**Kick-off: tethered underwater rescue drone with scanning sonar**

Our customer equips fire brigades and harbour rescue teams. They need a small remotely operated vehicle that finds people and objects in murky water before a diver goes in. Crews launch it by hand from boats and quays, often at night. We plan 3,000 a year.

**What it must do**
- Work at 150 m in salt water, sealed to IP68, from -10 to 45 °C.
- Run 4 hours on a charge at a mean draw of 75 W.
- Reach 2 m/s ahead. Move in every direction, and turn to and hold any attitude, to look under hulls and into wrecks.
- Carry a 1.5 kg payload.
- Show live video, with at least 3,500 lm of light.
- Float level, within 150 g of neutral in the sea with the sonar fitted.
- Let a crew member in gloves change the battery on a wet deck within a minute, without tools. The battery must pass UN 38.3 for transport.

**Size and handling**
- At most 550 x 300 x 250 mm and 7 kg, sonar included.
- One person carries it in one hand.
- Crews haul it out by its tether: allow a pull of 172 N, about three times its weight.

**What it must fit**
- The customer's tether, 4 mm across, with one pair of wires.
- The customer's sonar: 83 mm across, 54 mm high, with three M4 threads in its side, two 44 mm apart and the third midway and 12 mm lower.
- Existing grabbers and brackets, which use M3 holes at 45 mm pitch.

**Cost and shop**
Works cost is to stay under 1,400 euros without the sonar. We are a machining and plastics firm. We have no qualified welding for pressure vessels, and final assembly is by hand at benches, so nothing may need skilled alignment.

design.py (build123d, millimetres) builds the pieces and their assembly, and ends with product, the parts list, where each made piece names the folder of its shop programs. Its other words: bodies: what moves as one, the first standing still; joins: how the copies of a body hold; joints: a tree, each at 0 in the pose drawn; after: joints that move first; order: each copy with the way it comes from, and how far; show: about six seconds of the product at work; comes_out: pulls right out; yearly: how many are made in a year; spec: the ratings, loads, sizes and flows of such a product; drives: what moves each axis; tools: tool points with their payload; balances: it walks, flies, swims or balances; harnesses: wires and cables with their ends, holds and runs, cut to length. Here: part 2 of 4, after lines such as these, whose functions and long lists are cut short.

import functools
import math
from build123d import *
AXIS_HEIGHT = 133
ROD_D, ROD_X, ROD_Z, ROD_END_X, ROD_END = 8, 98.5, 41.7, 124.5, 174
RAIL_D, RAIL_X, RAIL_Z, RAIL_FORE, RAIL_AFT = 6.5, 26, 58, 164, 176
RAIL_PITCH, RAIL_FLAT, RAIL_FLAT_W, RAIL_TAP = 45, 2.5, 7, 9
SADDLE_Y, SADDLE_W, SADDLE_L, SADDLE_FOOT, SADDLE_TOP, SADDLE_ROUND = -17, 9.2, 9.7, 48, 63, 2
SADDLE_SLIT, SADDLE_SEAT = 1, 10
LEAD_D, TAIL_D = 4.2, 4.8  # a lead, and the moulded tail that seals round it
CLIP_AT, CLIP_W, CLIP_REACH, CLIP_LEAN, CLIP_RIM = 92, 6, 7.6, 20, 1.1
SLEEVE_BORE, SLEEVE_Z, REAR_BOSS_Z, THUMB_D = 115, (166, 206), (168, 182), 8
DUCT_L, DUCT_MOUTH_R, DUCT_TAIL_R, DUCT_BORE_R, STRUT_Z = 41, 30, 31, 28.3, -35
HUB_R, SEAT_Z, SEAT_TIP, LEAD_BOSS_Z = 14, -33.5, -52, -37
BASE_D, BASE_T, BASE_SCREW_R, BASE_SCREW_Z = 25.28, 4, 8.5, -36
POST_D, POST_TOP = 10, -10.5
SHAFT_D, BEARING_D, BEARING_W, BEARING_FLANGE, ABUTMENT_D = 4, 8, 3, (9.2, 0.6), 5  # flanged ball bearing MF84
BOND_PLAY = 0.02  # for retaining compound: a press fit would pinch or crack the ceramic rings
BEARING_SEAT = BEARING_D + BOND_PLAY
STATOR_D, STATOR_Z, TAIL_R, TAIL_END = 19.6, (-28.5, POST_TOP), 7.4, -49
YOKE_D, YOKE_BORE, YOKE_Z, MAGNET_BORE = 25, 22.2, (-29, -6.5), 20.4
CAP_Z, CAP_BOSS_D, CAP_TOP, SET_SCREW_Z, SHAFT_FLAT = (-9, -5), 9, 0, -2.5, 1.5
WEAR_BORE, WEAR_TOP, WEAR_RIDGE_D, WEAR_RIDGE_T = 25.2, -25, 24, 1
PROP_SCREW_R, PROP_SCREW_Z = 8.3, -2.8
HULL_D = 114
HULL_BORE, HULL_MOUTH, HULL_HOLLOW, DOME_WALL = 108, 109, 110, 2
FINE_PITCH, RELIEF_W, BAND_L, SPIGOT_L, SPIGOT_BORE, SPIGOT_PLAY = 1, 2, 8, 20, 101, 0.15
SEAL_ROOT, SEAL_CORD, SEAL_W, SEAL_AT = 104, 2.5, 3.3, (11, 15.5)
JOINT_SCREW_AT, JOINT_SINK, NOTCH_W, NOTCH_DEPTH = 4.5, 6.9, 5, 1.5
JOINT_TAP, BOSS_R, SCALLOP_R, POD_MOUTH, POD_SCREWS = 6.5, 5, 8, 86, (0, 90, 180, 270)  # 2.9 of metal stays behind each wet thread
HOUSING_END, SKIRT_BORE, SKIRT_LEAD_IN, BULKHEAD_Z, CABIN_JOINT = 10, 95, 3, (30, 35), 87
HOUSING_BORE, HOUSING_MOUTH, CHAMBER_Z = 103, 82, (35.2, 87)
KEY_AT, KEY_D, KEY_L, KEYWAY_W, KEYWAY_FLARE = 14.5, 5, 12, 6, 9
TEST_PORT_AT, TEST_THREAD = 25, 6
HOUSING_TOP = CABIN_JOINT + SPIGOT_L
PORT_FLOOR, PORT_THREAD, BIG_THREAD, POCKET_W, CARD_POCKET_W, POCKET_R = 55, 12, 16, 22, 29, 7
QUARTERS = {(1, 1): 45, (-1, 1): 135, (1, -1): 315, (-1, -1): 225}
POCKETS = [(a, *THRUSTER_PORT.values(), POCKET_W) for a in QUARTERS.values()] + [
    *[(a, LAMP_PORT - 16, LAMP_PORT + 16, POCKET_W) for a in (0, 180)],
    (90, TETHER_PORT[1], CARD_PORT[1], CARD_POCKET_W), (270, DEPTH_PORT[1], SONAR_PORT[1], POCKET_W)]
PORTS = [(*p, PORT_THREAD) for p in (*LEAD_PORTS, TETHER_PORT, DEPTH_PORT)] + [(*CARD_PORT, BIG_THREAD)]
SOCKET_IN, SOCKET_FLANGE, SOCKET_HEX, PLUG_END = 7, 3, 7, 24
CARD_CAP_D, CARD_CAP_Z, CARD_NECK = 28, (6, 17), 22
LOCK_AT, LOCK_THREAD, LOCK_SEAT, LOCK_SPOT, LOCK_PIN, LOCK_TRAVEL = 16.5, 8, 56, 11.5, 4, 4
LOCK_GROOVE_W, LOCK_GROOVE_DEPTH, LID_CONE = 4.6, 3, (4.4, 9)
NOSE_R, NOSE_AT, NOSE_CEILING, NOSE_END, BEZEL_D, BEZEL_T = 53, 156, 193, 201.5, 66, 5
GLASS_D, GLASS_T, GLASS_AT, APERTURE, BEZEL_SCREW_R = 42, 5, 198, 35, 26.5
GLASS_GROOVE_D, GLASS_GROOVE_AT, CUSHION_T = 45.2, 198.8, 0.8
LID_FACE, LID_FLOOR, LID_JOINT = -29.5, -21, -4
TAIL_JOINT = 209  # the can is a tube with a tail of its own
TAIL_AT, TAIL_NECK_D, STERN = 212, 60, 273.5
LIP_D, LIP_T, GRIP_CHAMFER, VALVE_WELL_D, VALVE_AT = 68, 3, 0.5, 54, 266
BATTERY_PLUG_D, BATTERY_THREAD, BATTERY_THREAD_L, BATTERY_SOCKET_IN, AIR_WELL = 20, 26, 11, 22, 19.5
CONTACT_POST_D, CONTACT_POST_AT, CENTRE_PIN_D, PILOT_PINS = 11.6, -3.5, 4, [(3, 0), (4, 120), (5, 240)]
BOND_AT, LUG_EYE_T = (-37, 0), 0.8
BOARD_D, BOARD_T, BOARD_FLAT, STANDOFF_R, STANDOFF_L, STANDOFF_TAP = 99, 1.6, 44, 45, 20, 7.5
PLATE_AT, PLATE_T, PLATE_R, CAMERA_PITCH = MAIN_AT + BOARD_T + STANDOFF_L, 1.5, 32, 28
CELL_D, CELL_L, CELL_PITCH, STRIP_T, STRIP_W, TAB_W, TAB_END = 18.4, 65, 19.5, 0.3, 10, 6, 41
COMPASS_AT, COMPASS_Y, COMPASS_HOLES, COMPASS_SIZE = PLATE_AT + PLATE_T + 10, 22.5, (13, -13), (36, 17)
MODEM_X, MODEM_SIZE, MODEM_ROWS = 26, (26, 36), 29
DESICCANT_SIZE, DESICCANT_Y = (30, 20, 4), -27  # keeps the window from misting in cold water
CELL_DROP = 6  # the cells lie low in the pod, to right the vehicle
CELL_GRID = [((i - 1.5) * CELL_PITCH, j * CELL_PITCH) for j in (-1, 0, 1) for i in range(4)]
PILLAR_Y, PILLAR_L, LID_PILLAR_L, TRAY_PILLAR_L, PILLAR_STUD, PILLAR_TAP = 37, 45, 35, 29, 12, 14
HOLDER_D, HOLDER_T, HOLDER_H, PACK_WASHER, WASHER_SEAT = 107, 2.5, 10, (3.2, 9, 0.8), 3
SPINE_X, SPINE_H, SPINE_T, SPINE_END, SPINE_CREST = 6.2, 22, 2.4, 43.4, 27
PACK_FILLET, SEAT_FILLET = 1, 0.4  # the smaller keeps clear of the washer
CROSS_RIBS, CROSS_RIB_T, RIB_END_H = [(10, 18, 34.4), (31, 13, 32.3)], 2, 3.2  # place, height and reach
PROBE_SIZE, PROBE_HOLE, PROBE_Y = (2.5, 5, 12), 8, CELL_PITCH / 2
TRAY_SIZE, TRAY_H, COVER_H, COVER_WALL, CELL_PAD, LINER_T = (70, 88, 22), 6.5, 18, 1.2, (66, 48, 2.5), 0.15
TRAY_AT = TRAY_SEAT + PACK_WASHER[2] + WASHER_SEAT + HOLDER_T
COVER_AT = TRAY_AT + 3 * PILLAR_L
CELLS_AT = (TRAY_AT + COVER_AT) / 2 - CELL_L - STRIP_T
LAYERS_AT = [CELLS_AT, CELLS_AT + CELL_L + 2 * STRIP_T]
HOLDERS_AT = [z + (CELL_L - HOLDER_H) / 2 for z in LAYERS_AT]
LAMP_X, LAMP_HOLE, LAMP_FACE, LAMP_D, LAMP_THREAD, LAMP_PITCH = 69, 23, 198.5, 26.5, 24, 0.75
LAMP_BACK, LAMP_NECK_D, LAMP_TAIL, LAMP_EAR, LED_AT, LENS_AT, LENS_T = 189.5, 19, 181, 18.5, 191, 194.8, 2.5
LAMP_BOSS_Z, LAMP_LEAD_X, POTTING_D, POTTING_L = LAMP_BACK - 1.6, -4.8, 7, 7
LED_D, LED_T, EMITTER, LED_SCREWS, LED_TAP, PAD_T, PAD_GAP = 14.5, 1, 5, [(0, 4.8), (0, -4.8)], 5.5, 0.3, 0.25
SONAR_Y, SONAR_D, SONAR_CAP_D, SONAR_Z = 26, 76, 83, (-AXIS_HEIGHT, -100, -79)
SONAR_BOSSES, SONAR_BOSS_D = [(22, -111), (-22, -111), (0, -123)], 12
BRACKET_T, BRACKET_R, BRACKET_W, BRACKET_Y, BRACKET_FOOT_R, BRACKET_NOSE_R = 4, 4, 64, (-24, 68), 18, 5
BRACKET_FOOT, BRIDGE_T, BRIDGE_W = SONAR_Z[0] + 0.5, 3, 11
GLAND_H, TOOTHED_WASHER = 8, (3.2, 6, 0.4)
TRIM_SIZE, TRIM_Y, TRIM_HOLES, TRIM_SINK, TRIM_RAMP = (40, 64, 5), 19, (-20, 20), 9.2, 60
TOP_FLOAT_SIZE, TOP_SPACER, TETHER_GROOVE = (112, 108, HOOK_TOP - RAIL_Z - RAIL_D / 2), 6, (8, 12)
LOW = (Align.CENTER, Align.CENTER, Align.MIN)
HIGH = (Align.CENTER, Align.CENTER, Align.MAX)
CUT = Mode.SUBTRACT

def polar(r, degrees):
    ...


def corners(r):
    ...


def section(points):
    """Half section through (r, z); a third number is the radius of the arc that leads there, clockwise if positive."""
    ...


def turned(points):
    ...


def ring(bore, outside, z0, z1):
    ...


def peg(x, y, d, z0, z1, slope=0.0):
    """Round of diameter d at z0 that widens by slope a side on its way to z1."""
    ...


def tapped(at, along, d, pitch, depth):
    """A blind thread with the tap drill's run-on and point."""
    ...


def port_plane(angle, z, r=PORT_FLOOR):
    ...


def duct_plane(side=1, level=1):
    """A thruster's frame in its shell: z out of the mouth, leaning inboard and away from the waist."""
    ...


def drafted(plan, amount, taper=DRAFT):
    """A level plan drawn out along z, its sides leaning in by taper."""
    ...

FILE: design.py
RIDGE_TOP = SEAT_Z + WEAR_RIDGE_T
BASE_OUT = [(POST_D / 2 - 0.32, POST_TOP), (POST_D / 2 - 0.02, POST_TOP - 0.3), (POST_D / 2 - 0.02, STATOR_Z[0]), (POST_D / 2 + 0.6, STATOR_Z[0]),
            (POST_D / 2 + 0.6, SEAT_Z + BASE_T), (BASE_D / 2 - 0.3, SEAT_Z + BASE_T), (BASE_D / 2, SEAT_Z + BASE_T - 0.6)]
BASE_STEP = [(WEAR_RIDGE_D / 2 - 0.1, SEAT_Z), (WEAR_RIDGE_D / 2 - 0.1, RIDGE_TOP), (BASE_D / 2 - 0.15, RIDGE_TOP), (BASE_D / 2, RIDGE_TOP + 0.4)]
BASE_IN = [(BEARING_SEAT / 2 + 0.15, POST_TOP), (BEARING_SEAT / 2, POST_TOP - 0.3), (BEARING_SEAT / 2, SEAT_Z + 0.3), (BEARING_SEAT / 2 + 0.15, SEAT_Z)]


def make_motor_base():
    profile = section(BASE_OUT + BASE_STEP[::-1] + BASE_IN[::-1])
    with BuildPart() as base:
        revolve(profile, Axis.Z)
        with Locations((0, BASE_SCREW_R, SEAT_Z), (0, -BASE_SCREW_R, SEAT_Z)):
            Cylinder(1.25, BASE_T, align=LOW, mode=CUT)
        with Locations((-TAIL_R, 0, SEAT_Z)):
            Cylinder(TAIL_D / 2 + 0.1, STATOR_Z[0] - SEAT_Z, align=LOW, mode=CUT)
    return base.part


def make_wear_ring():
    """Runs 0.1 from the yoke and keeps sand out of the magnet gap; its ridge is trapped between base and duct."""
    r, ridge, low = WEAR_BORE / 2, WEAR_RIDGE_D / 2, STRUT_Z + 0.1
    return turned([(r, low), (HUB_R, low), (HUB_R, WEAR_TOP), (r, WEAR_TOP), (r, RIDGE_TOP), (ridge, RIDGE_TOP), (ridge, SEAT_Z), (r, SEAT_Z)])


# The cap's nose and the shaft's collar bear on the inner rings alone, and turn with them.
CAP_NOSE, COLLAR_AT, THRUST_R = POST_TOP + BEARING_FLANGE[1], SEAT_Z - BEARING_FLANGE[1], ABUTMENT_D / 2
CAP_UPPER = [(CAP_BOSS_D / 2 - 0.3, CAP_TOP), (CAP_BOSS_D / 2, CAP_TOP - 0.3), (CAP_BOSS_D / 2, CAP_Z[1]), (YOKE_D / 2 - 0.3, CAP_Z[1]),
             (YOKE_D / 2, CAP_Z[1] - 0.3), (YOKE_D / 2, YOKE_Z[1])]
CAP_LOWER = [(THRUST_R, CAP_NOSE), (THRUST_R, CAP_Z[0]), (YOKE_BORE / 2 - 0.32, CAP_Z[0]), (YOKE_BORE / 2 - 0.02, CAP_Z[0] + 0.3), (YOKE_BORE / 2 - 0.02, YOKE_Z[1])]


def make_rotor_cap():
    profile = section([(SHAFT_D / 2, CAP_TOP), *CAP_UPPER, *CAP_LOWER[::-1], (SHAFT_D / 2, CAP_NOSE)])
    with BuildPart() as cap:
        revolve(profile, Axis.Z)
        with Locations((0, PROP_SCREW_R, CAP_Z[0]), (0, -PROP_SCREW_R, CAP_Z[0])):
            Cylinder(1, CAP_Z[1] - CAP_Z[0], align=LOW, mode=CUT)
        with Locations((0, 0, SET_SCREW_Z)):
            Cylinder(1.25, CAP_BOSS_D, rotation=(0, 90, 0), align=LOW, mode=CUT)
    return cap.part


SHAFT_R = (SHAFT_D - BOND_PLAY) / 2
SHAFT_OUT = [(SHAFT_R - 0.3, CAP_TOP), (SHAFT_R, CAP_TOP - 0.3), (SHAFT_R, COLLAR_AT), (THRUST_R, COLLAR_AT), (THRUST_R, COLLAR_AT - 1.5)]
FLAT_END = SET_SCREW_Z - 2


def make_motor_shaft():
    """Its collar takes the reverse thrust; the set screw bears on its flat."""
    profile = section([(0, CAP_TOP), *SHAFT_OUT, (0, SHAFT_OUT[-1][1])])
    with BuildPart() as shaft:
        revolve(profile, Axis.Z)
        with Locations((SHAFT_FLAT + 1, 0, FLAT_END)):
            Box(2, 6, 10, align=LOW, mode=CUT)
    return shaft.part


def make_stator():
    """Twelve potted teeth, and the moulded tail that the lead leaves."""
    with BuildPart() as stator:
        with BuildSketch(Plane.XY.offset(STATOR_Z[0])):
            Circle(STATOR_D / 2)
            Circle(POST_D / 2, mode=CUT)
            with PolarLocations(STATOR_D / 2, 12, 15):
                Rectangle(1.2, 1, mode=CUT)
        extrude(amount=STATOR_Z[1] - STATOR_Z[0])
        add(peg(-TAIL_R, 0, TAIL_D, STATOR_Z[0], TAIL_END))
    return stator.part


def make_magnet_yoke():
    yoke = ring(YOKE_BORE, YOKE_D, *YOKE_Z)
    with BuildPart() as rotor:
        with BuildSketch(Plane.XY.offset(STATOR_Z[0])):
            Circle(YOKE_BORE / 2 + 0.2)
            Circle(MAGNET_BORE / 2, mode=CUT)
            with PolarLocations(YOKE_BORE / 2, 14, 5):
                Rectangle(4, 0.8, mode=CUT)
        extrude(amount=STATOR_Z[1] - STATOR_Z[0])
        add(yoke)
    return rotor.part


def make_bearing_outer():
    """All ceramic: it runs as well in trapped air as in water, so the bell stays shut against sand. Its flange lies on z = 0."""
    (flange, t), bore, r = BEARING_FLANGE, THRUST_R + 0.25, BEARING_D / 2
    return turned([(bore, t), (flange / 2, t), (flange / 2, 0), (r, 0), (r, t - BEARING_W), (bore, t - BEARING_W)])


def make_bearing_inner():
    return ring(SHAFT_D, ABUTMENT_D + 0.4, BEARING_FLANGE[1] - BEARING_W, BEARING_FLANGE[1])


# ================================================================ pressure hull
HULL_R, BORE_R, MOUTH_R = HULL_D / 2, HULL_BORE / 2, HULL_MOUTH / 2
SPIGOT_R, BAND_R = BORE_R - SPIGOT_PLAY / 2, MOUTH_R - SPIGOT_PLAY / 2
CABIN_SCREWS = sorted(QUARTERS.values())


def spigot(z, way=1):
    """A hull joint's male side from its shoulder at z: the band for its four screws, two O-ring grooves, lead-in."""
    points = [(BAND_R, 0), (BAND_R, BAND_L - 0.5), (SPIGOT_R, BAND_L + 0.5)]
    for at in SEAL_AT:
        points += [(SPIGOT_R, at), (SEAL_ROOT / 2, at), (SEAL_ROOT / 2, at + SEAL_W), (SPIGOT_R, at + SEAL_W)]
    return [(r, z + way * dz) for r, dz in points + [(SPIGOT_R, SPIGOT_L - 0.5), (SPIGOT_R - 0.3, SPIGOT_L)]]


def bell(z, way=1):
    """A hull joint's female side from its mouth at z: the O-rings pass the screw holes unsqueezed, and then a 15 degree lead-in."""
    return [(r, z + way * dz) for r, dz in ((MOUTH_R + 0.3, 0), (MOUTH_R, 0.8), (MOUTH_R, BAND_L), (BORE_R, BAND_L + 2))]


def joint_holes(z, angles):
    sink = (JOINT_SINK - 3.4) / 2
    hole = turned([(0, 0), (JOINT_SINK / 2, 0), (1.7, -sink), (1.7, -3), (0, -3)])
    return [port_plane(a, z, HULL_R + 0.01) * hole for a in angles]


def joint_taps(z, angles):
    return [tapped((*polar(BAND_R, a), z), (*polar(-1, a), 0), 3, 0.5, JOINT_TAP) for a in angles]


def scallop_outline(mouth, angles, cutter=0.0):
    """Round a spigot's bore and its bosses, so far inside them; a third number is the radius of the arc that leads there, counter-clockwise if positive."""
    boss, lap, gap = mouth / 2 + 0.3 + BOSS_R, SPIGOT_BORE / 2 - SCALLOP_R, BOSS_R + SCALLOP_R
    spread, r, points = math.degrees(math.acos((boss ** 2 + lap ** 2 - gap ** 2) / (2 * boss * lap))), SCALLOP_R - cutter, []
    for a in angles:
        centre, (before, after) = Vector(polar(boss, a)), (Vector(polar(lap, a + s * spread)) for s in (-1, 1))
        points += [(before * (1 + r / lap), lap + r), (before + (centre - before) * r / gap, r), (after + (centre - after) * r / gap, r - gap), (after * (1 + r / lap), r)]
    return [(p.X, p.Y, radius) for p, radius in points[-1:] + points]


def scallops(mouth, angles, z0, z1):
    """What is milled from a spigot's inner rim, to leave a boss behind each screw."""
    points = scallop_outline(mouth, angles)
    with BuildPart() as room:
        with BuildSketch(Plane.XY.offset(z0)):
            with BuildLine():
                for a, b in zip(points, points[1:]):
                    RadiusArc(a[:2], b[:2], -b[2])
            make_face()
        extrude(amount=z1 - z0)
    return room.part


def hollow(z0, z1):
    """A stretch of hull that is recessed thinner than its seal bores."""
    return [(BORE_R, z0), (HULL_HOLLOW / 2, z0), (HULL_HOLLOW / 2, z1), (BORE_R, z1)]


SKIRT_IN = [(SKIRT_BORE / 2 + SKIRT_LEAD_IN, HOUSING_END), (SKIRT_BORE / 2, HOUSING_END + SKIRT_LEAD_IN), (SKIRT_BORE / 2, BULKHEAD_Z[0])]
SADDLE_SEAT_X = RAIL_X - SADDLE_W / 2


def make_rear_housing():
    """The cabin's after half: ports round its wall, and a skirt that takes the battery's nose. The rims of pockets and seats are broken on the mill."""
    profile = section([(HULL_R - 0.5, HOUSING_END), (HULL_R, HOUSING_END + 0.5), (HULL_R, CABIN_JOINT), *spigot(CABIN_JOINT),
                       (HOUSING_MOUTH / 2, HOUSING_TOP), (HOUSING_MOUTH / 2, CHAMBER_Z[1]), (HOUSING_BORE / 2, CHAMBER_Z[1]),
                       (HOUSING_BORE / 2, CHAMBER_Z[0]), (HOUSING_MOUTH / 2, CHAMBER_Z[0]), (HOUSING_MOUTH / 2, BULKHEAD_Z[1]),
                       (BIG_THREAD / 2, BULKHEAD_Z[1]), (BIG_THREAD / 2, BULKHEAD_Z[0]), *SKIRT_IN[::-1]])
    taps = [tapped((x, y, HOUSING_TOP), (0, 0, -1), 3, 0.5, STANDOFF_TAP) for x, y in corners(STANDOFF_R)] + joint_taps(CABIN_JOINT + JOINT_SCREW_AT, CABIN_SCREWS)
    room = scallops(HOUSING_MOUTH, CABIN_SCREWS, CHAMBER_Z[1], HOUSING_TOP)
    with BuildPart() as housing:
        revolve(profile, Axis.Z)
        add([room, peg(0, TEST_PORT_AT, TEST_THREAD, *BULKHEAD_Z), port_plane(90, KEY_AT, HULL_R) * peg(0, 0, KEY_D - 0.02, 1, -KEY_L)], mode=CUT)
        for angle, z0, z1, width in POCKETS:
            with BuildSketch(port_plane(angle, (z0 + z1) / 2)):
                RectangleRounded(z1 - z0 + width, width, POCKET_R)
            extrude(amount=5, mode=CUT)
        for angle, z, d in PORTS + [(a, LOCK_AT, LOCK_THREAD) for a in (0, 180)]:
            add(port_plane(angle, z) * peg(0, 0, d, 4, -9.5), mode=CUT)
        for angle in (0, 180):
            add(port_plane(angle, LOCK_AT, LOCK_SEAT) * peg(0, 0, LOCK_SPOT, 0, 3), mode=CUT)
        for side, level in QUARTERS:
            with BuildSketch(Plane.XZ.offset(-level * SADDLE_FOOT)):
                with Locations((side * (SADDLE_SEAT_X + 10), -SADDLE_Y)):
                    SlotCenterToCenter(20, SADDLE_SEAT)
            extrude(amount=-level * 10, mode=CUT)
            with Locations((side * RAIL_X, level * (SADDLE_FOOT - 4), -SADDLE_Y)):
                Cylinder(1.5, 12, rotation=(90, 0, 0), mode=CUT)
        add(taps, mode=CUT)
    return housing.part


def on_dome(radius, centre, r):
    return r, centre + math.sqrt(radius ** 2 - r ** 2)


CUP_IN_R, CUP_HOLLOW = NOSE_R - DOME_WALL, hollow(HOUSING_TOP + 1, NOSE_AT - 6)
CUP_OUT = [(BEZEL_D / 2, NOSE_END), on_dome(NOSE_R, NOSE_AT, BEZEL_D / 2), (NOSE_R, NOSE_AT, NOSE_R), (HULL_R, NOSE_AT - 3), (HULL_R, CABIN_JOINT)]
CUP_IN = [(BORE_R, NOSE_AT - 4.5), (CUP_IN_R, NOSE_AT - 2), (CUP_IN_R, NOSE_AT), (math.sqrt(CUP_IN_R ** 2 - (NOSE_CEILING - NOSE_AT) ** 2), NOSE_CEILING, -CUP_IN_R),
          (APERTURE / 2, NOSE_CEILING)]
CUP_SEAT = [(GLASS_GROOVE_D / 2 + 0.3, NOSE_END), (GLASS_GROOVE_D / 2, NOSE_END - 0.5), (GLASS_GROOVE_D / 2, GLASS_GROOVE_AT), (GLASS_D / 2 + 0.1, GLASS_GROOVE_AT),
            (GLASS_D / 2 + 0.1, GLASS_AT), (APERTURE / 2, GLASS_AT)]
BEZEL_TAP = 5.5


def make_front_cup():
    """Two notches in its rim take a lever to open the cabin."""
    profile = section(CUP_OUT + bell(CABIN_JOINT) + CUP_HOLLOW + CUP_IN + CUP_SEAT[::-1])
    taps = [tapped((x, y, NOSE_END), (0, 0, -1), 2.5, 0.45, BEZEL_TAP) for x, y in corners(BEZEL_SCREW_R)]
    holes = joint_holes(CABIN_JOINT + JOINT_SCREW_AT, CABIN_SCREWS)
    with BuildPart() as cup:
        revolve(profile, Axis.Z)
        add(taps + holes, mode=CUT)
        with Locations((0, 0, CABIN_JOINT)):
            Box(2 * HULL_D, NOTCH_W, NOTCH_DEPTH, align=LOW, mode=CUT)
    return cup.part


BOW, BEZEL_SCREW_AT = NOSE_END + BEZEL_T, NOSE_END + 1.5
BEZEL_OUT = [(22, BOW), (BEZEL_D / 2 - 0.4, BOW - 0.8), (BEZEL_D / 2, BOW - 1.2), (BEZEL_D / 2, NOSE_END)]
BEZEL_IN = [(GLASS_D / 2 + 0.1, NOSE_END), (GLASS_D / 2 + 0.1, GLASS_AT + GLASS_T + CUSHION_T), (18.5, GLASS_AT + GLASS_T + CUSHION_T), (18.5, BOW - 1.7), (20.5, BOW)]


def make_bezel():
    profile = section(BEZEL_OUT + BEZEL_IN)
    with BuildPart() as bezel:
        revolve(profile, Axis.Z)
        with Locations([(x, y, BOW) for x, y in corners(BEZEL_SCREW_R)]):
            CounterBoreHole(1.45, 3, BOW - BEZEL_SCREW_AT)
    return bezel.part


def disc(d, t):
    with BuildPart() as part:
        Cylinder(d / 2, t, align=LOW)
        chamfer(part.edges().filter_by(GeomType.CIRCLE), 0.4)
    return part.part


def make_window():
    return disc(GLASS_D, GLASS_T)


CARD_CAP_OUT = [(CARD_CAP_D / 2 - 0.5, CARD_CAP_Z[0]), (CARD_CAP_D / 2, CARD_CAP_Z[0] + 0.5), (CARD_CAP_D / 2, CARD_CAP_Z[1] - 0.8), (CARD_CAP_D / 2 - 0.8, CARD_CAP_Z[1])]
CARD_THREAD_END, CARD_CAP_FLOOR = CARD_CAP_Z[0] + 7, CARD_CAP_Z[1] - 2


def make_card_cap():
    """Knurled, over the memory card."""
    r = CARD_NECK / 2
    return turned([*CARD_CAP_OUT, (0, CARD_CAP_Z[1]), (0, CARD_CAP_FLOOR), (r + 0.15, CARD_CAP_FLOOR), (r + 0.15, CARD_THREAD_END), (r, CARD_THREAD_END), (r, CARD_CAP_Z[0])])


def make_camera_plate():
    with BuildPart() as plate:
        with BuildSketch():
            RectangleRounded(54, 54, 4.4)
            with Locations(corners(PLATE_R) + [(x, COMPASS_Y) for x in COMPASS_HOLES]):
                Circle(1.7, mode=CUT)
            with GridLocations(CAMERA_PITCH, CAMERA_PITCH, 2, 2):
                Circle(1.2, mode=CUT)
            RectangleRounded(20, 20, 3, mode=CUT)
        extrude(amount=PLATE_T)
    return plate.part


# ================================================================ battery pod
LID_NOSE_R, LID_RECESS_D, LID_RECESS, LID_TAP = SKIRT_BORE / 2 - 0.15, 66, 2.5, 5.5
LID_OUT = [(LID_NOSE_R - LID_CONE[0], LID_FACE), (LID_NOSE_R, LID_FACE + LID_CONE[1]), (LID_NOSE_R, -HOUSING_END), (HULL_R - 0.5, -HOUSING_END),
           (HULL_R, 0.5 - HOUSING_END), (HULL_R, LID_JOINT)]
LID_RIM = (LID_JOINT - 2.5, LID_JOINT + BAND_L)
LID_IN = [(SPIGOT_BORE / 2, LID_JOINT + SPIGOT_L), (SPIGOT_BORE / 2, LID_RIM[1]), (POD_MOUTH / 2, LID_RIM[1]), (POD_MOUTH / 2, LID_RIM[0] - 0.5), (42, -10.5), (42, LID_FLOOR),
          (31, LID_FLOOR), (31, LID_FLOOR - 1.5)]
LOCK_GROOVE, LOCK_ROOT = (-LOCK_AT - LOCK_GROOVE_W / 2, -LOCK_AT + LOCK_GROOVE_W / 2), LID_NOSE_R - LOCK_GROOVE_DEPTH
LID_TAPS = [(0, PILLAR_Y), (0, -PILLAR_Y), BOND_AT]
KEYWAY_END, KEYWAY_THROAT, KEYWAY_MOUTH = 0.8 - KEY_AT, LOCK_GROOVE[0], LID_FACE - 2


def make_battery_lid():
    """Its cone lifts the pod off the rails into the cabin's skirt and pushes the locks aside, which drop into the groove; a flared keyway turns the cells lowermost."""
    groove = [(r, z) for z, way in zip(LOCK_GROOVE, (1, -1)) for r in (LID_NOSE_R, LOCK_ROOT)[::way]]
    profile = section([*LID_OUT[:2], *groove, *LID_OUT[2:], *spigot(LID_JOINT), *LID_IN, (BATTERY_THREAD / 2, LID_IN[-1][1]), (BATTERY_THREAD / 2, LID_FACE + LID_RECESS),
                       (LID_RECESS_D / 2, LID_FACE + LID_RECESS), (LID_RECESS_D / 2, LID_FACE)])
    taps = [tapped((x, y, LID_FLOOR), (0, 0, -1), 3, 0.5, LID_TAP) for x, y in LID_TAPS] + joint_taps(LID_JOINT + JOINT_SCREW_AT, POD_SCREWS)
    room = scallops(POD_MOUTH, POD_SCREWS, *LID_RIM)
    with BuildPart() as lid:
        revolve(profile, Axis.Z)
        add([room, *taps], mode=CUT)
        with BuildSketch(port_plane(90, 0, LOCK_ROOT)):
            Polygon((KEYWAY_THROAT, 0), (KEYWAY_MOUTH, KEYWAY_FLARE), (KEYWAY_MOUTH, -KEYWAY_FLARE), align=None)
            offset(amount=KEYWAY_W / 2)
            SlotCenterPoint((KEYWAY_THROAT, 0), (KEYWAY_END, 0), KEYWAY_W)
        extrude(amount=5, mode=CUT)
    return lid.part


# The can keeps its full wall at both seals, and at a land round each cell holder.
CAN_HOLLOWS = [hollow(*span) for span in zip([LID_JOINT + SPIGOT_L + 1] + [z + HOLDER_T + 1 for z in HOLDERS_AT], [z - 1 for z in (*HOLDERS_AT, TAIL_JOINT - SPIGOT_L)])]
CAN_SCREWS_AT = (LID_JOINT + JOINT_SCREW_AT, TAIL_JOINT - JOINT_SCREW_AT)


def make_battery_can():
    profile = section([(HULL_R, TAIL_JOINT), (HULL_R, LID_JOINT), *bell(LID_JOINT), *sum(CAN_HOLLOWS, []), *bell(TAIL_JOINT, -1)[::-1]])
    holes = [hole for z in CAN_SCREWS_AT for hole in joint_holes(z, POD_SCREWS)]
    with BuildPart() as can:
        revolve(profile, Axis.Z)
        add(holes, mode=CUT)
    return can.part


GRIP = (STERN - LIP_T, on_dome(HULL_R, TAIL_AT, TAIL_NECK_D / 2)[1])
TAIL_OUT = [(LIP_D / 2 - 1.5, STERN), (LIP_D / 2, STERN - 1.5, 1.5), on_dome(HULL_R, TAIL_AT, LIP_D / 2), (HULL_R, TAIL_AT, HULL_R), (HULL_R, TAIL_JOINT)]
TAIL_IN_R, TAIL_NECK_IN, TAIL_FLOOR = HULL_R - DOME_WALL, TAIL_NECK_D / 2 - DOME_WALL, VALVE_AT - 4
TAIL_RIM = (TAIL_JOINT - BAND_L, TAIL_JOINT + 2.5)
# Four grooves take the weight out of the wall behind the spigot.
TAIL_STEPS = [(POD_MOUTH / 2, TAIL_RIM[1]), *(on_dome(TAIL_IN_R, TAIL_AT, r) for r in (53.5, 51.5, 48.4, 44.6))]
TAIL_GROOVES = [[(r, z0), (r, z1)] for (_, z0), (r, z1) in zip(TAIL_STEPS, TAIL_STEPS[1:])]
TAIL_IN = [(SPIGOT_BORE / 2, TAIL_JOINT - SPIGOT_L), (SPIGOT_BORE / 2, TAIL_RIM[0]), (POD_MOUTH / 2, TAIL_RIM[0]), on_dome(TAIL_IN_R, TAIL_AT, POD_MOUTH / 2),
           (*on_dome(TAIL_IN_R, TAIL_AT, TAIL_NECK_IN), -TAIL_IN_R), (TAIL_NECK_IN, TAIL_FLOOR)]
VALVE_WELL = [(VALVE_WELL_D / 2 + 0.5, STERN), (VALVE_WELL_D / 2, STERN - 0.5), (VALVE_WELL_D / 2, VALVE_AT)]


def make_battery_tail():
    """The fingers draw the pod by the lip; the relief valve lies in the well inside it."""
    grip = [p for z, way in zip(GRIP, (1, -1)) for p in ((LIP_D / 2, z + way * GRIP_CHAMFER), (LIP_D / 2 - GRIP_CHAMFER, z), (TAIL_NECK_D / 2, z))[::way]]
    grooves = [TAIL_STEPS[0], *sum(TAIL_GROOVES, []), (POD_MOUTH / 2, TAIL_STEPS[-1][1])]
    profile = section([*TAIL_OUT[:2], *grip, *TAIL_OUT[2:], *spigot(TAIL_JOINT, -1), *TAIL_IN[:3], *grooves, *TAIL_IN[3:],
                       (PORT_THREAD / 2, TAIL_FLOOR), (PORT_THREAD / 2, VALVE_AT), *VALVE_WELL[::-1]])
    cuts = [scallops(POD_MOUTH, POD_SCREWS, *TAIL_RIM), *joint_taps(CAN_SCREWS_AT[1], POD_SCREWS)]
    with BuildPart() as tail:
        revolve(profile, Axis.Z)
        add(cuts, mode=CUT)
    return tail.part


def wall_roots(part, *levels):
    """The inside corners that lie flat at these heights."""
    return [edge for z in levels for edge in part.edges() if all(abs((edge @ t).Z - z) < 1e-3 for t in (0, 0.5, 1)) and edge.is_interior]


def make_cell_holder():
    """Twelve sockets on a plate that bears in the can and slides on the pillars; the leads pass its flat sides."""
    with BuildPart() as holder:
        with BuildSketch():
            Circle(HOLDER_D / 2)
            Rectangle(4 * CELL_PITCH + 4, HOLDER_D, mode=Mode.INTERSECT)
            with Locations((0, PILLAR_Y), (0, -PILLAR_Y)):
                Circle(3, mode=CUT)
        extrude(amount=HOLDER_T)
        add([peg(x, y - CELL_DROP, CELL_D + 3, HOLDER_T, HOLDER_H, -0.015) for x, y in CELL_GRID])
        sockets = [edge for edge in holder.edges() if HOLDER_T + 1 < edge.center().Z < HOLDER_H - 1 and edge.geom_type != GeomType.LINE]
        fillet(sockets + wall_roots(holder.part, HOLDER_T), PACK_FILLET)
        add([peg(x, y - CELL_DROP, CELL_D + 0.3, HOLDER_H, 0, 0.009) for x, y in CELL_GRID], mode=CUT)
    return holder.part


def pack_rib(plane, thickness, height, crest, reach):
    """A drafted rib under a plate, of full height along its crest and sloping down to its ends."""
    half = [(reach, 0), (reach - 0.1, -RIB_END_H), (crest, -height)]
    with BuildPart() as rib:
        with BuildSketch(plane):
            Polygon(*[(-x, z) for x, z in half], *half[::-1], align=None)
        extrude(amount=thickness / 2, both=True)
        draft(rib.faces().filter_by(plane), Plane.YX, 0.55)
    return rib.part


def pack_ribs():
    """Cross ribs lead the cells' 1760 N at the 150 g of UN 38.3 into two spines, and these to the seats of the pillars' washers."""
    inner, outer = CROSS_RIBS[-1][0], SPINE_END - 0.3
    return [*(pack_rib(Plane.YZ.offset(s * SPINE_X), SPINE_T, SPINE_H, SPINE_CREST, SPINE_END) for s in (1, -1)),
            *(pack_rib(Plane.XZ.offset(s * y), CROSS_RIB_T, h, SPINE_X + SPINE_T, reach) for y, h, reach in CROSS_RIBS for s in (1, -1)),
            *(drafted(Pos(0, s * (inner + outer) / 2) * Face.make_rect(2 * SPINE_X, outer - inner), -WASHER_SEAT) for s in (1, -1))]

def pack_end(plan, height, ribs, seat, holes=()):
    """An insulating plate on the pack's pillars, with a rim that stands so high; the washers lie at the level seat."""
    outside = drafted(plan, height, 0.6)
    room = drafted(Pos(0, 0, height) * offset(plan, -COVER_WALL - 0.01 * height), HOLDER_T - height, 0.6)
    with BuildPart() as part:
        add(outside)
        add(room, mode=CUT)
        add(ribs)
        crossings = [edge for edge in part.edges() if abs((edge % 0.5).Z) > 0.95 and abs(abs(edge.center().X) - SPINE_X) < SPINE_T and edge.length > 2 * RIB_END_H]
        fillet(crossings, SPINE_T / 2)
        fillet(wall_roots(part.part, 0, HOLDER_T), PACK_FILLET)
        fillet(wall_roots(part.part, seat), SEAT_FILLET)
        add([*holes, *(peg(0, y, 3.4, -WASHER_SEAT, HOLDER_T + WASHER_SEAT, -0.01) for y in (PILLAR_Y, -PILLAR_Y))], mode=CUT)
    return part.part


def make_cell_tray():
    """Stops the cells toward the lid. It fits either way round; the probe's plug passes its lower hole."""
    ribs = [Pos(0, 0, HOLDER_T) * Rot(180, 0, 0) * rib for rib in pack_ribs()]
    return pack_end(RectangleRounded(*TRAY_SIZE), TRAY_H, ribs, HOLDER_T + WASHER_SEAT, [peg(0, s * (PROBE_Y + CELL_DROP), PROBE_HOLE, 0, HOLDER_T) for s in (1, -1)])


COVER_W = 89.7


def make_cell_cover():
    """Stops the cells toward the tail; its rim keeps the tabs off the metal."""
    with BuildSketch() as plan:
        Circle(SPIGOT_BORE / 2 - 0.3)
        Rectangle(COVER_W, COVER_W, mode=Mode.INTERSECT)
    return pack_end(plan.sketch, COVER_H, pack_ribs(), -WASHER_SEAT)


def make_cell_pad():
    """Takes up the cells' scatter in length."""
    with BuildPart() as pad:
        with BuildSketch():
            RectangleRounded(*CELL_PAD[:2], 8)
            with Locations((0, PROBE_Y), (0, -PROBE_Y)):
                Circle(PROBE_HOLE / 2, mode=CUT)
        extrude(amount=CELL_PAD[2])
    return pad.part


def strip_outline(rows):
    """A strip over a row of four cells, or a link over two rows, with a solder tab at +x."""
    end, w, y = 1.5 * CELL_PITCH + 4, STRIP_W / 2, (rows - 1) * CELL_PITCH
    return [(-end, -w), (TAB_END + 1, -w), (TAB_END + 1, TAB_W - w), (end, TAB_W - w), (end, y + w), (-end, y + w)]


def strip(rows):
    with BuildPart() as part:
        with BuildSketch() as plan:
            Polygon(*strip_outline(rows), align=None)
            fillet(plan.vertices(), 0.8)
        extrude(amount=STRIP_T)
    return part.part


def make_cell_strip():
    return strip(1)


def make_cell_link():
    return strip(2)


CELL_SHOULDER = CELL_L - 1.2


def make_cell():
    return turned([(0, 0), (8.8, 0), (CELL_D / 2, 0.5), (CELL_D / 2, CELL_SHOULDER - 0.5), (8.8, CELL_SHOULDER), (3.3, CELL_SHOULDER), (3.3, CELL_L), (0, CELL_L)])


def make_cell_probe():
    """A thermistor in a saddle, on the side of a cell that stands on the origin."""
    high, wide, long = PROBE_SIZE
    with BuildPart() as probe:
        with Locations((CELL_D / 2, 0)):
            Box(2 * high, wide, long, align=LOW)
        Cylinder(CELL_D / 2, long, align=LOW, rotation=(0, 0, 180), mode=CUT)
    return probe.part


BALANCE_SOCKET, PILOT_SOCKET, PROBE_SOCKET = (-20, 0, BOARD_T + 7), (-22, 18, BOARD_T + 6), (-14, -18, BOARD_T + 4.2)
BMS_PADS = [(22, 14), (22, -14)]


def make_protection_board():
    with BuildPart() as board:
        with BuildSketch():
            Circle(42)
            Rectangle(60, 90, mode=Mode.INTERSECT)
            with Locations((0, PILLAR_Y), (0, -PILLAR_Y)):
                Circle(1.6, mode=CUT)
        extrude(amount=BOARD_T)
        for (x, y, top), plan in ((BALANCE_SOCKET, (5.8, 15)), (PILOT_SOCKET, (4.5, 5.9)), (PROBE_SOCKET, (4.3, 5.8))):
            with Locations((x, y, BOARD_T)):
                Box(*plan, top - BOARD_T, align=LOW)
        with Locations((4, 0, BOARD_T)), GridLocations(11, 12, 2, 4):
            Box(9, 10, 2.3, align=LOW)
    return board.part


# ================================================================ lamps
LAMP_OUT = [(8.5, LENS_AT), (8.5, LENS_AT - 1.15), (LAMP_THREAD / 2 - 0.6, LENS_AT - 1.15), (LAMP_THREAD / 2, LENS_AT - 1.75), (LAMP_THREAD / 2, LAMP_BACK)]
LAMP_REAR = [(LAMP_NECK_D / 2 - 0.4, LAMP_TAIL), (LAMP_NECK_D / 2, LAMP_TAIL + 1), (LAMP_NECK_D / 2, LAMP_BACK)]
LED_WELL, LAMP_PASSAGE, LENS_D = LED_D + 0.5, LEAD_D + 0.2, 21
LAMP_RING_IN = [(LENS_D / 2 + 0.1, LENS_AT + 0.8), (LENS_D / 2 + 0.1, LENS_AT + LENS_T), (9.75, LENS_AT + LENS_T), (9.75, LAMP_FACE)]
LAMP_RING_AT, LAMP_THREAD_END = LAMP_BACK + 0.3, LENS_AT + 0.8 - RELIEF_W


def make_lamp_body():
    """Solid under the emitter; the lead passes beside it, and is potted in a cup at the back."""
    profile = section([*LAMP_OUT, *LAMP_REAR[::-1], (0, LAMP_TAIL), (0, LED_AT), (LED_WELL / 2, LED_AT), (LED_WELL / 2, LENS_AT)])
    taps = [tapped((x, y, LED_AT), (0, 0, -1), 2, 0.4, LED_TAP) for x, y in LED_SCREWS]
    with BuildPart() as body:
        revolve(profile, Axis.Z)
        add(taps, mode=CUT)
        with Locations(Plane((LAMP_LEAD_X, 0, LAMP_TAIL), z_dir=(0, 0, -1))):
            CounterBoreHole(LAMP_PASSAGE / 2, POTTING_D / 2, POTTING_L)
    return body.part


def make_lamp_ring():
    r = LAMP_THREAD / 2
    return turned([(LAMP_D / 2, LAMP_FACE), (LAMP_D / 2, LAMP_RING_AT), (r, LAMP_RING_AT), (r, LAMP_THREAD_END), (r + 0.15, LAMP_THREAD_END),
                   (r + 0.15, LAMP_THREAD_END + RELIEF_W), *LAMP_RING_IN])


def make_lamp_strap():
    with BuildPart() as strap:
        with BuildSketch() as plan:
            Circle(LAMP_THREAD / 2 + 0.5)
            SlotCenterToCenter(2 * LAMP_EAR, 8)
            fillet([v for v in plan.vertices() if abs(v.X) < 13 and abs(v.Y) > 1], 3)
            Circle(LAMP_NECK_D / 2 + 0.3, mode=CUT)
            with Locations((LAMP_EAR, 0), (-LAMP_EAR, 0)):
                Circle(1.65, mode=CUT)
        extrude(amount=PLATE_T)
    return strap.part


def make_lamp_glass():
    return disc(LENS_D, LENS_T)


LED_TOP = LED_AT + PAD_GAP + LED_T


def make_led():
    """A square emitter and a thermistor on a copper board, with the start of their lead."""
    with BuildPart() as led:
        with BuildSketch(Plane.XY.offset(LED_TOP)):
            Circle(LED_D / 2)
            with Locations(LED_SCREWS):
                Circle(1.1, mode=CUT)
        extrude(amount=-LED_T)
        with Locations((0, 0, LED_TOP)):
            Box(EMITTER, EMITTER, 0.8, align=LOW)
            with Locations((EMITTER / 2 + 1.5, 0)):
                Box(0.8, 1.6, 0.6, align=LOW)
        add(peg(LAMP_LEAD_X, 0, LEAD_D, LED_TOP - LED_T, LAMP_TAIL - 1))
    return led.part


def make_thermal_pad():
    """The LED's two screws squeeze it by a sixth."""
    with BuildPart() as pad:
        with BuildSketch(Plane.XY.offset(LED_AT)):
            Circle(LED_D / 2)
            with Locations(LED_SCREWS):
                Circle(1.1, mode=CUT)
            SlotCenterPoint((-LED_D / 2, 0), (LAMP_LEAD_X, 0), LAMP_PASSAGE, mode=CUT)
        extrude(amount=PAD_T)
    return pad.part


# ================================================================ sonar
BRACKET_TOP = -SADDLE_TOP
BRACKET_HOLES = [(side * RAIL_X, y) for y in (SADDLE_Y, SADDLE_Y + RAIL_PITCH) for side in (1, -1)]
GLAND_AT = (0, SONAR_Y - 14, SONAR_Z[2] + GLAND_H / 2)
TRIM_SCREWS = [(0, TRIM_Y + y) for y in TRIM_HOLES]


def make_sonar_bracket():
    """An angle under the lower rails; z is measured from the hull's axis."""
    (y0, y1), under = BRACKET_Y, BRACKET_TOP - BRACKET_T
    with BuildPart() as bracket:
        with BuildSketch(Plane.YZ) as side:
            Polygon((y0, under), (y1, under), (y1, BRACKET_FOOT), (y1 + BRACKET_T, BRACKET_FOOT), (y1 + BRACKET_T, BRACKET_TOP), (y0, BRACKET_TOP), align=None)
            fillet(side.vertices().sort_by_distance((y1, under))[0], BRACKET_R)
            fillet(side.vertices().sort_by_distance((y1 + BRACKET_T, BRACKET_TOP))[0], BRACKET_R + BRACKET_T)
        extrude(amount=BRACKET_W / 2, both=True)
        fillet(bracket.edges().filter_by(Axis.Y).group_by(Axis.Z)[0], BRACKET_FOOT_R)
        fillet(bracket.edges().filter_by(Axis.Z).group_by(Axis.Y)[0], BRACKET_NOSE_R)
        with Locations([(x, y, BRACKET_TOP) for x, y in BRACKET_HOLES]):
            Cylinder(1.75, 10, mode=CUT)
        with Locations([(x, y, BRACKET_TOP) for x, y in TRIM_SCREWS]):
            Cylinder(2, 10, mode=CUT)
        with Locations([(x, y1, z) for x, z in SONAR_BOSSES]):
            Cylinder(2.3, 10, rotation=(90, 0, 0), mode=CUT)
    return bracket.part


def make_trim_weight():
    """Zinc: it takes up the extra lift of sea water, and is the hull's anode there. In fresh water it is left off. Its aft end is a ramp for the pod."""
    w, length, h = TRIM_SIZE
    run = h / 2 * math.tan(math.radians(TRIM_RAMP))
    with BuildPart() as weight:
        with BuildSketch(Plane.YZ):
            Polygon((-length / 2, -h), (length / 2 + run, -h), (length / 2 - run, 0), (-length / 2, 0), align=None)
        extrude(amount=w / 2, both=True)
        with Locations([(0, y) for y in TRIM_HOLES]):
            CounterSinkHole(2.25, TRIM_SINK / 2, counter_sink_angle=90)
    return weight.part


def make_sonar_head():
    low, band, _ = SONAR_Z
    r = SONAR_D / 2
    drum = section([(0, low), (r - 2, low), (r, low + 2, -2), (r, band - 6), (r + 2, band - 4), (r + 2, band), (0, band)])
    with BuildPart() as head:
        revolve(drum, Axis.Z)
        for d, depth, mode in ((SONAR_BOSS_D, 20, Mode.ADD), (4, 8, CUT)):
            with BuildSketch(Plane.XZ.offset(SONAR_Y - BRACKET_Y[1])):
                with Locations(SONAR_BOSSES):
                    Circle(d / 2)
            extrude(amount=depth, mode=mode)
    return head.part


def make_sonar_cap():
    _, band, top = SONAR_Z
    with BuildPart() as cap:
        add(peg(0, 0, SONAR_CAP_D, band, top))
        fillet(cap.edges().sort_by(Axis.Z)[-1], 2)
        with Locations((0, GLAND_AT[1] - SONAR_Y + 9, top)):
            Box(11, 18, GLAND_H, align=LOW)
        fillet(cap.edges().filter_by(Axis.Y).group_by(Axis.Z)[-1], 4)
    return cap.part


# ================================================================ boards
def board_plan(flat, holes):
    with BuildPart() as board:
        with BuildSketch():
            Circle(BOARD_D / 2)
            Rectangle(2 * flat, 2 * flat, mode=Mode.INTERSECT)
            with Locations(holes):
                Circle(1.6, mode=CUT)
        extrude(amount=BOARD_T)
    return board.part


def make_motor_board():
    """Eight speed controllers; the flats let wires pass to the main board."""
    return board_plan(BOARD_FLAT, corners(STANDOFF_R))


def make_main_board():
    return board_plan(BOARD_D, corners(STANDOFF_R) + corners(PLATE_R))


def make_compass_board():
    """Stands in the nose, away from the supply's currents."""
    with BuildPart() as board:
        with BuildSketch():
            RectangleRounded(*COMPASS_SIZE, 4)
            with Locations([(x, 0) for x in COMPASS_HOLES]):
                Circle(1.6, mode=CUT)
        extrude(amount=BOARD_T)
    return board.part


def make_modem():
    """A module on two rows of pins, with its chip and its two transformers."""
    with BuildPart() as modem:
        with GridLocations(0, MODEM_ROWS, 1, 2):
            Box(15.2, 2.5, 3.5, align=LOW)
        with Locations((0, 0, 3.5)):
            Box(*MODEM_SIZE, BOARD_T, align=LOW)
            Box(10, 10, BOARD_T + 1, align=LOW)
            with Locations((5, 11), (-5, -11)):
                Box(10, 7, BOARD_T + 5, align=LOW)
    return modem.part


# ================================================================ bought parts
def o_ring(bore, cord):
    with BuildPart() as seal:
        Torus((bore + cord) / 2, cord / 2)
    return seal.part


def screw(kind, d, length):
    """Socket cap, button, pan, tapping, set or thumb screw, bearing on z = 0; or a countersunk one, flush with it."""
    head, high, key = {("cap", 2): (3.8, 2, 1.5), ("cap", 2.5): (4.5, 2.5, 2), ("button", 3): (5.7, 1.65, 2), ("button", 4): (7.6, 2.2, 2.5),
                       ("tapping", 2.2): (4.2, 1.8, 0), ("tapping", 2.9): (5.5, 2.4, 0), ("set", 2.5): (0, 0, 1.3), ("thumb", 3): (THUMB_D, 12, 0),
                       ("pan", 3): (5.6, 2.4, 0), ("sunk", 3): (6.72, 0, 2), ("sunk", 4): (8.96, 0, 2.5)}[kind, d]
    tip = [(0.1 * d, -length), (d / 2, 0.8 * d - length)] if kind == "tapping" else [(0.38 * d, -length), (d / 2, 0.12 * d - length)]
    top = {"cap": [(head / 2, 0), (head / 2, 0.9 * high), (0.46 * head, high)], "set": [], "thumb": [(3, 0), (3, 3), (head / 2, 3), (head / 2, high - 1), (head / 2 - 1, high)],
           "sunk": [(head / 2, 0)], "button": [(head / 2, 0), (head / 2, 0.15 * high), (0.22 * head, high, -0.6 * head)],
           "pan": [(head / 2, 0), (head / 2, 0.6 * high), (0.28 * head, high, -0.6 * head)], "tapping": [(head / 2, 0), (head / 2, 0.55 * high), (0.33 * head, high)]}[kind]
    profile = section([(0, -length), *tip, (d / 2, (d - head) / 2 * (kind == "sunk")), *top, (0, high)])
    with BuildPart() as part:
        revolve(profile, Axis.Z)
        if kind != "thumb":
            with BuildSketch(Plane.XY.offset(high)):
                if key:
                    RegularPolygon(key / 2, 6, major_radius=False)
                else:
                    Rectangle(d, 0.6)
                    Rectangle(0.6, d)
            extrude(amount=-0.45 * d, mode=CUT)
    return part.part


def make_nut():
    with BuildPart() as nut:
        with BuildSketch():
            RegularPolygon(2.75, 6, major_radius=False)
            Circle(1.5, mode=CUT)
        extrude(amount=2.4)
    return nut.part


def make_toothed_washer():
    """As it lies when drawn flat; its teeth cut through the anodising."""
    bore, d, t = TOOTHED_WASHER
    with BuildPart() as washer:
        with BuildSketch():
            Circle(d / 2)
            Circle(bore / 2, mode=CUT)
            with PolarLocations(d / 2, 9):
                Rectangle(1.4, 0.3, mode=CUT)
        extrude(amount=t)
    return washer.part


def standoff(length, stud, flats=4.7, tap=8):
    """M3 hexagon standoff, male and female, standing on z = 0."""
    with BuildPart() as part:
        with BuildSketch():
            RegularPolygon(flats / 2, 6, major_radius=False)
        extrude(amount=length)
        Cylinder(1.5, stud, align=HIGH)
        add(peg(0, 0, 3, length, length - tap), mode=CUT)
    return part.part


def bulkhead(thread, flange, flats, inside, outline):
    """A fitting screwed into a wall at z = 0, with a face O-ring under its flange; outline goes on from the top of its hexagon."""
    r = thread / 2
    profile = section([(0, -inside), (r, -inside), (r, 0), (r + 0.4, 0), (r + 0.4, 1.15), (r + 2.4, 1.15), (r + 2.4, 0), (flange / 2, 0), *outline])
    with BuildPart() as part:
        revolve(profile, Axis.Z)
        with BuildSketch(Plane.XY.offset(1.3)):
            Circle(flange)
            RegularPolygon(flats / 2, 6, major_radius=False, mode=CUT)
        extrude(amount=outline[0][1] - 1.3, mode=CUT)
    return part.part


def port_fitting(high, outline):
    """M12 x 1, with a 17 mm hexagon that stands clear of the hull."""
    return bulkhead(PORT_THREAD, 19, 17, SOCKET_IN, [(9.5, high), *outline])


PLUG_SEAT = 1.8


def make_lead_socket():
    """M12 receptacle to IEC 61076-2-111; the plug's nose seats on an O-ring in its floor."""
    return port_fitting(SOCKET_HEX, [(6, SOCKET_HEX), (6, PLUG_SEAT), (5.25, PLUG_SEAT), (5.25, PLUG_SEAT - 1.15), (3.4, PLUG_SEAT - 1.15), (3.4, PLUG_SEAT), (0, PLUG_SEAT)])


def make_lead_plug():
    """Crimped and potted on its lead once that is threaded; an M12 x 1 collar screws it into the socket."""
    collar = SOCKET_HEX + 0.5
    return turned([(0, PLUG_SEAT), (6, PLUG_SEAT), (6, collar), (7.2, collar), (7.2, 14), (6.2, 15), (5.2, 15), (4.6, 20), (3.2, PLUG_END), (0, PLUG_END)])


def make_tether_socket():
    return port_fitting(6, [(7, 6), (7, 10), (6.2, 10), (6.2, 12), (7, 12), (7, 15), (5, 15), (5, 7), (0, 7)])


def make_depth_sensor():
    return port_fitting(6, [(5.5, 6), (5.5, 8), (2, 8), (2, 6), (0, 6)])


def make_relief_valve():
    """Its poppet is pulled by hand to bleed the pod, or by the pump's adapter for a vacuum test."""
    return port_fitting(4.5, [(3, 4.5), (3, 5.7), (6, 5.7), (6, 7.2), (0, 7.2)])


def make_desiccant():
    """A flat pack that sticks to the dry side of the bulkhead."""
    with BuildPart() as pack:
        with BuildSketch():
            RectangleRounded(*DESICCANT_SIZE[:2], 3)
        extrude(amount=DESICCANT_SIZE[2])
        fillet(pack.edges().group_by(Axis.Z)[-1], 1.5)
    return pack.part


def make_test_plug():
    """Shuts the port through which the cabin is tested under vacuum."""
    body = bulkhead(TEST_THREAD, 13, 12, 6, [(6.5, LID_RECESS), (0, LID_RECESS)])
    with BuildPart() as plug:
        add(body)
        with BuildSketch(Plane.XY.offset(LID_RECESS)):
            RegularPolygon(1.5, 6, major_radius=False)
        extrude(amount=-3, mode=CUT)
    return plug.part


def make_card_port():
    r, top = CARD_NECK / 2, CARD_CAP_Z[0]
    return bulkhead(BIG_THREAD, 28, 25, SOCKET_IN, [(14, top), (r, top), (r, CARD_THREAD_END - 1), (r - 0.7, CARD_THREAD_END - 1), (r - 0.7, CARD_CAP_FLOOR - 1.15),
                                                (8.5, CARD_CAP_FLOOR - 1.15), (8.5, CARD_CAP_FLOOR - 0.2), (7.5, CARD_CAP_FLOOR - 0.2), (7.5, 4), (0, 4)])


PLUG_SEALS, PLUG_NOSE, PLUG_FLOOR = (6, 8.7), 11, 6


def make_battery_plug():
    """Centre pin and sleeve carry the supply. Three sprung pins for pilot, data and hull meet rings on the socket's post, last in and first out."""
    r, sleeve = BATTERY_PLUG_D / 2 - 0.05, CONTACT_POST_D / 2 + 0.2
    grooves = [p for z in PLUG_SEALS for p in ((r, z - 1), (8.8, z - 1), (8.8, z + 1), (r, z + 1))]
    body = bulkhead(BIG_THREAD, 23, 21, 9, [(11.5, SOCKET_FLANGE), (r, SOCKET_FLANGE), *grooves, (r, PLUG_NOSE - 0.5), (r - 0.5, PLUG_NOSE),
                                          (sleeve, PLUG_NOSE), (sleeve, PLUG_FLOOR), (0, PLUG_FLOOR)])
    with BuildPart() as plug:
        add(body)
        add(peg(0, 0, CENTRE_PIN_D, PLUG_FLOOR, PLUG_NOSE - 0.5))
        add([peg(*polar(*pin), 0.8, PLUG_FLOOR, SOCKET_FLANGE - CONTACT_POST_AT) for pin in PILOT_PINS])
    return plug.part


def make_battery_socket():
    """The well round its post runs on beyond the plug's nose: 2.5 cm3 of air, which take the 1.4 cm3 that the seals sweep with 18 N."""
    r, post, pin = BATTERY_PLUG_D / 2, CONTACT_POST_D / 2, CENTRE_PIN_D / 2 + 0.05
    body = bulkhead(BATTERY_THREAD, 33, 32, BATTERY_SOCKET_IN, [(16.5, LID_RECESS), (11.8, LID_RECESS), (11.8, -0.3), (r + 0.5, -0.3), (r, -1.3), (r, -AIR_WELL),
                                                             (post, -AIR_WELL), (post, CONTACT_POST_AT), (pin, CONTACT_POST_AT), (pin, -9), (0, -9)])
    waist = ring(BATTERY_THREAD - 2 * FINE_PITCH, BATTERY_THREAD + 1, -BATTERY_SOCKET_IN, -BATTERY_THREAD_L)
    with BuildPart() as socket:
        add(body)
        add(waist, mode=CUT)
    return socket.part


def make_lock_body():
    return turned([(LOCK_PIN / 2 + 0.03, -5.5), (LOCK_THREAD / 2, -5.5), (LOCK_THREAD / 2, 0), (5.5, 0), (5.5, 4), (3.8, 4), (3.8, 14), (LOCK_PIN / 2 + 0.03, 14),
                   (LOCK_PIN / 2 + 0.03, 2 + LOCK_TRAVEL), (3, 2 + LOCK_TRAVEL), (3, -0.5), (LOCK_PIN / 2 + 0.03, -0.5)])


def make_lock_knob():
    tip, r = LOCK_ROOT - LOCK_SEAT + 0.3, LOCK_PIN / 2
    return turned([(0, tip), (r - 0.5, tip), (r, tip + 0.5), (r, 0), (2.9, 0), (2.9, 2), (r, 2), (r, 14), (3.8, 14), (3.8, 20), (6.5, 21), (6.5, 24), (5.5, 25),
                   (2.5, 25), (2.5, 23.5), (0, 23.5)])


def make_camera():
    """4K module with an M12 x 0.5 lens; its back lies on z = 0."""
    lens = section([(0, 8), (7, 8), (7, 17), (10.5, 18), (10.5, 24), (8, 24), (7, 23), (0, 25, -14)])
    with BuildPart() as camera:
        with BuildSketch():
            RectangleRounded(34, 34, 3)
        extrude(amount=8)
        revolve(lens, Axis.Z)
        Box(12, 4.5, 4, align=HIGH)
        with GridLocations(CAMERA_PITCH, CAMERA_PITCH, 2, 2):
            Cylinder(1, 6, align=LOW, mode=CUT)
    return camera.part


# ================================================================ places
MID = Pos(0, 0, AXIS_HEIGHT)
FORE = MID * Plane.XZ.location
AFT = MID * Plane((0, 0, 0), x_dir=(-1, 0, 0), z_dir=(0, 1, 0)).location
ENDS = {"front": FORE, "rear": AFT}
# Thrusters 1 to 8: end, side (+1 left) and level (+1 upper).
THRUSTERS = [(end, side, level) for end in ENDS for side, level in QUARTERS]
own_side = lambda end, side: side if end == "front" else -side
DUCTS = [ENDS[end] * duct_plane(own_side(end, side), level).location for end, side, level in THRUSTERS]
HANDS = ["A" if own_side(end, side) * level > 0 else "B" for end, side, level in THRUSTERS]
FLIP = Rot(180, 0, 0)


def facing(at, z_dir, x_dir=None):
    return Plane(at, x_dir=x_dir, z_dir=z_dir).location


def port(angle, z, r=PORT_FLOOR):
    return FORE * port_plane(angle, z, r).location


def on_pillars(*heights):
    return [AFT * Pos(0, y, z) for z in heights for y in (PILLAR_Y, -PILLAR_Y)]


FLOATS = [MID * facing((s * ROD_X, 0, v * ROD_Z), (s, 0, 0), (0, s * v, 0)) for s, v in QUARTERS]
CLIPS = [MID * facing((s * ROD_X, -own_side(end, 1) * CLIP_AT, v * ROD_Z), (0, 1, 0), (-s * polar(1, CLIP_LEAN)[1], 0, -v * polar(1, CLIP_LEAN)[0]))
         for end, s, v in THRUSTERS]
LAMPS = [FORE * Rot(0, 0, turn) * Pos(LAMP_X, 0) for turn in (0, 180)]
BEARINGS = [duct * seat for duct in DUCTS for seat in (Pos(0, 0, SEAT_Z) * FLIP, Pos(0, 0, POST_TOP))]
LOCKS = [port(a, LOCK_AT, LOCK_SEAT) for a in (0, 180)]
BATTERY_PLUG = FORE * Pos(0, 0, BULKHEAD_Z[0]) * FLIP
BATTERY_SOCKET = AFT * Pos(0, 0, LID_FACE + LID_RECESS) * FLIP
TEST_PLUG, VALVE = FORE * Pos(0, TEST_PORT_AT, BULKHEAD_Z[0]) * FLIP, AFT * Pos(0, 0, VALVE_AT)
# Three rows of cells, two deep; the middle row lies the other way round, so that the six groups are in series.
BLOCK = AFT * Pos(0, -CELL_DROP)
STRIPS_AT = [z + dz for z in LAYERS_AT for dz in (-STRIP_T, CELL_L)]
CELLS = [BLOCK * (Pos(x, y, z) if y else Pos(x, y, z + CELL_L) * FLIP) for z in LAYERS_AT for x, y in CELL_GRID]
STRIPS = [BLOCK * Pos(0, -CELL_PITCH, CELLS_AT) * FLIP, *[BLOCK * Pos(0, j * CELL_PITCH, z) * Rot(0, 0, 180) for z in STRIPS_AT[1:3] for j in (-1, 0, 1)],
          BLOCK * Pos(0, CELL_PITCH, STRIPS_AT[3])]
LINKS = [BLOCK * Pos(0, CELL_PITCH, STRIPS_AT[0]) * Rot(0, 0, 180), BLOCK * Pos(0, 0, STRIPS_AT[3]) * Rot(0, 0, 180)]
CELL_PADS = [BLOCK * Pos(0, 0, (a + b - CELL_PAD[2]) / 2) for a, b in ((TRAY_AT, STRIPS_AT[0]), (STRIPS_AT[3] + STRIP_T, COVER_AT))]
# The probe lies on one of the two innermost cells of the fore layer, which run hottest.
PROBE = BLOCK * Pos(-CELL_PITCH / 2, 0, HOLDERS_AT[0] - PROBE_SIZE[2] - 1) * Rot(0, 0, -45)
BRACKET_SEATS = [MID * Pos(x, y, BRACKET_TOP - BRACKET_T - TOOTHED_WASHER[2]) for x, y in BRACKET_HOLES]
JOINT_SCREWS = [frame * port_plane(a, z, HULL_R - 0.08).location for frame, z, angles in
                ((FORE, CABIN_JOINT + JOINT_SCREW_AT, CABIN_SCREWS), *((AFT, z, POD_SCREWS) for z in CAN_SCREWS_AT)) for a in angles]
TRIM = MID * Pos(0, TRIM_Y, BRACKET_TOP + TRIM_SIZE[2])
# The top float's middle lies over the vehicle's centre of mass; its spacers keep the screws from crushing the foam.
TOP_FLOAT = MID * Pos(0, SADDLE_Y + RAIL_PITCH, RAIL_Z + RAIL_D / 2)
TOP_SPACERS = [MID * Pos(x, y, RAIL_Z + RAIL_FLAT) for x, y in BRACKET_HOLES[2:]]
TOP_WASHERS = [place * Pos(0, 0, TOP_SPACER) for place in TOP_SPACERS]
HULL_SEALS = [frame * Pos(0, 0, z + way * (at + SEAL_W / 2)) for frame, z, way in ((FORE, CABIN_JOINT, 1), (AFT, LID_JOINT, 1), (AFT, TAIL_JOINT, -1)) for at in SEAL_AT]

if __name__ == "__main__":
    def copies(part, places):
        return [place * part for place in places]

    def handed(hand):
        return [duct for duct, h in zip(DUCTS, HANDS) if h == hand]

    assembly = Compound(children=[
        FORE * make_rear_housing(),  # Rear housing-1
        FORE * make_front_cup(),  # Front cup-1
        FORE * make_bezel(),  # Bezel-1
        FORE * Pos(0, 0, GLASS_AT) * make_window(),  # Window-1
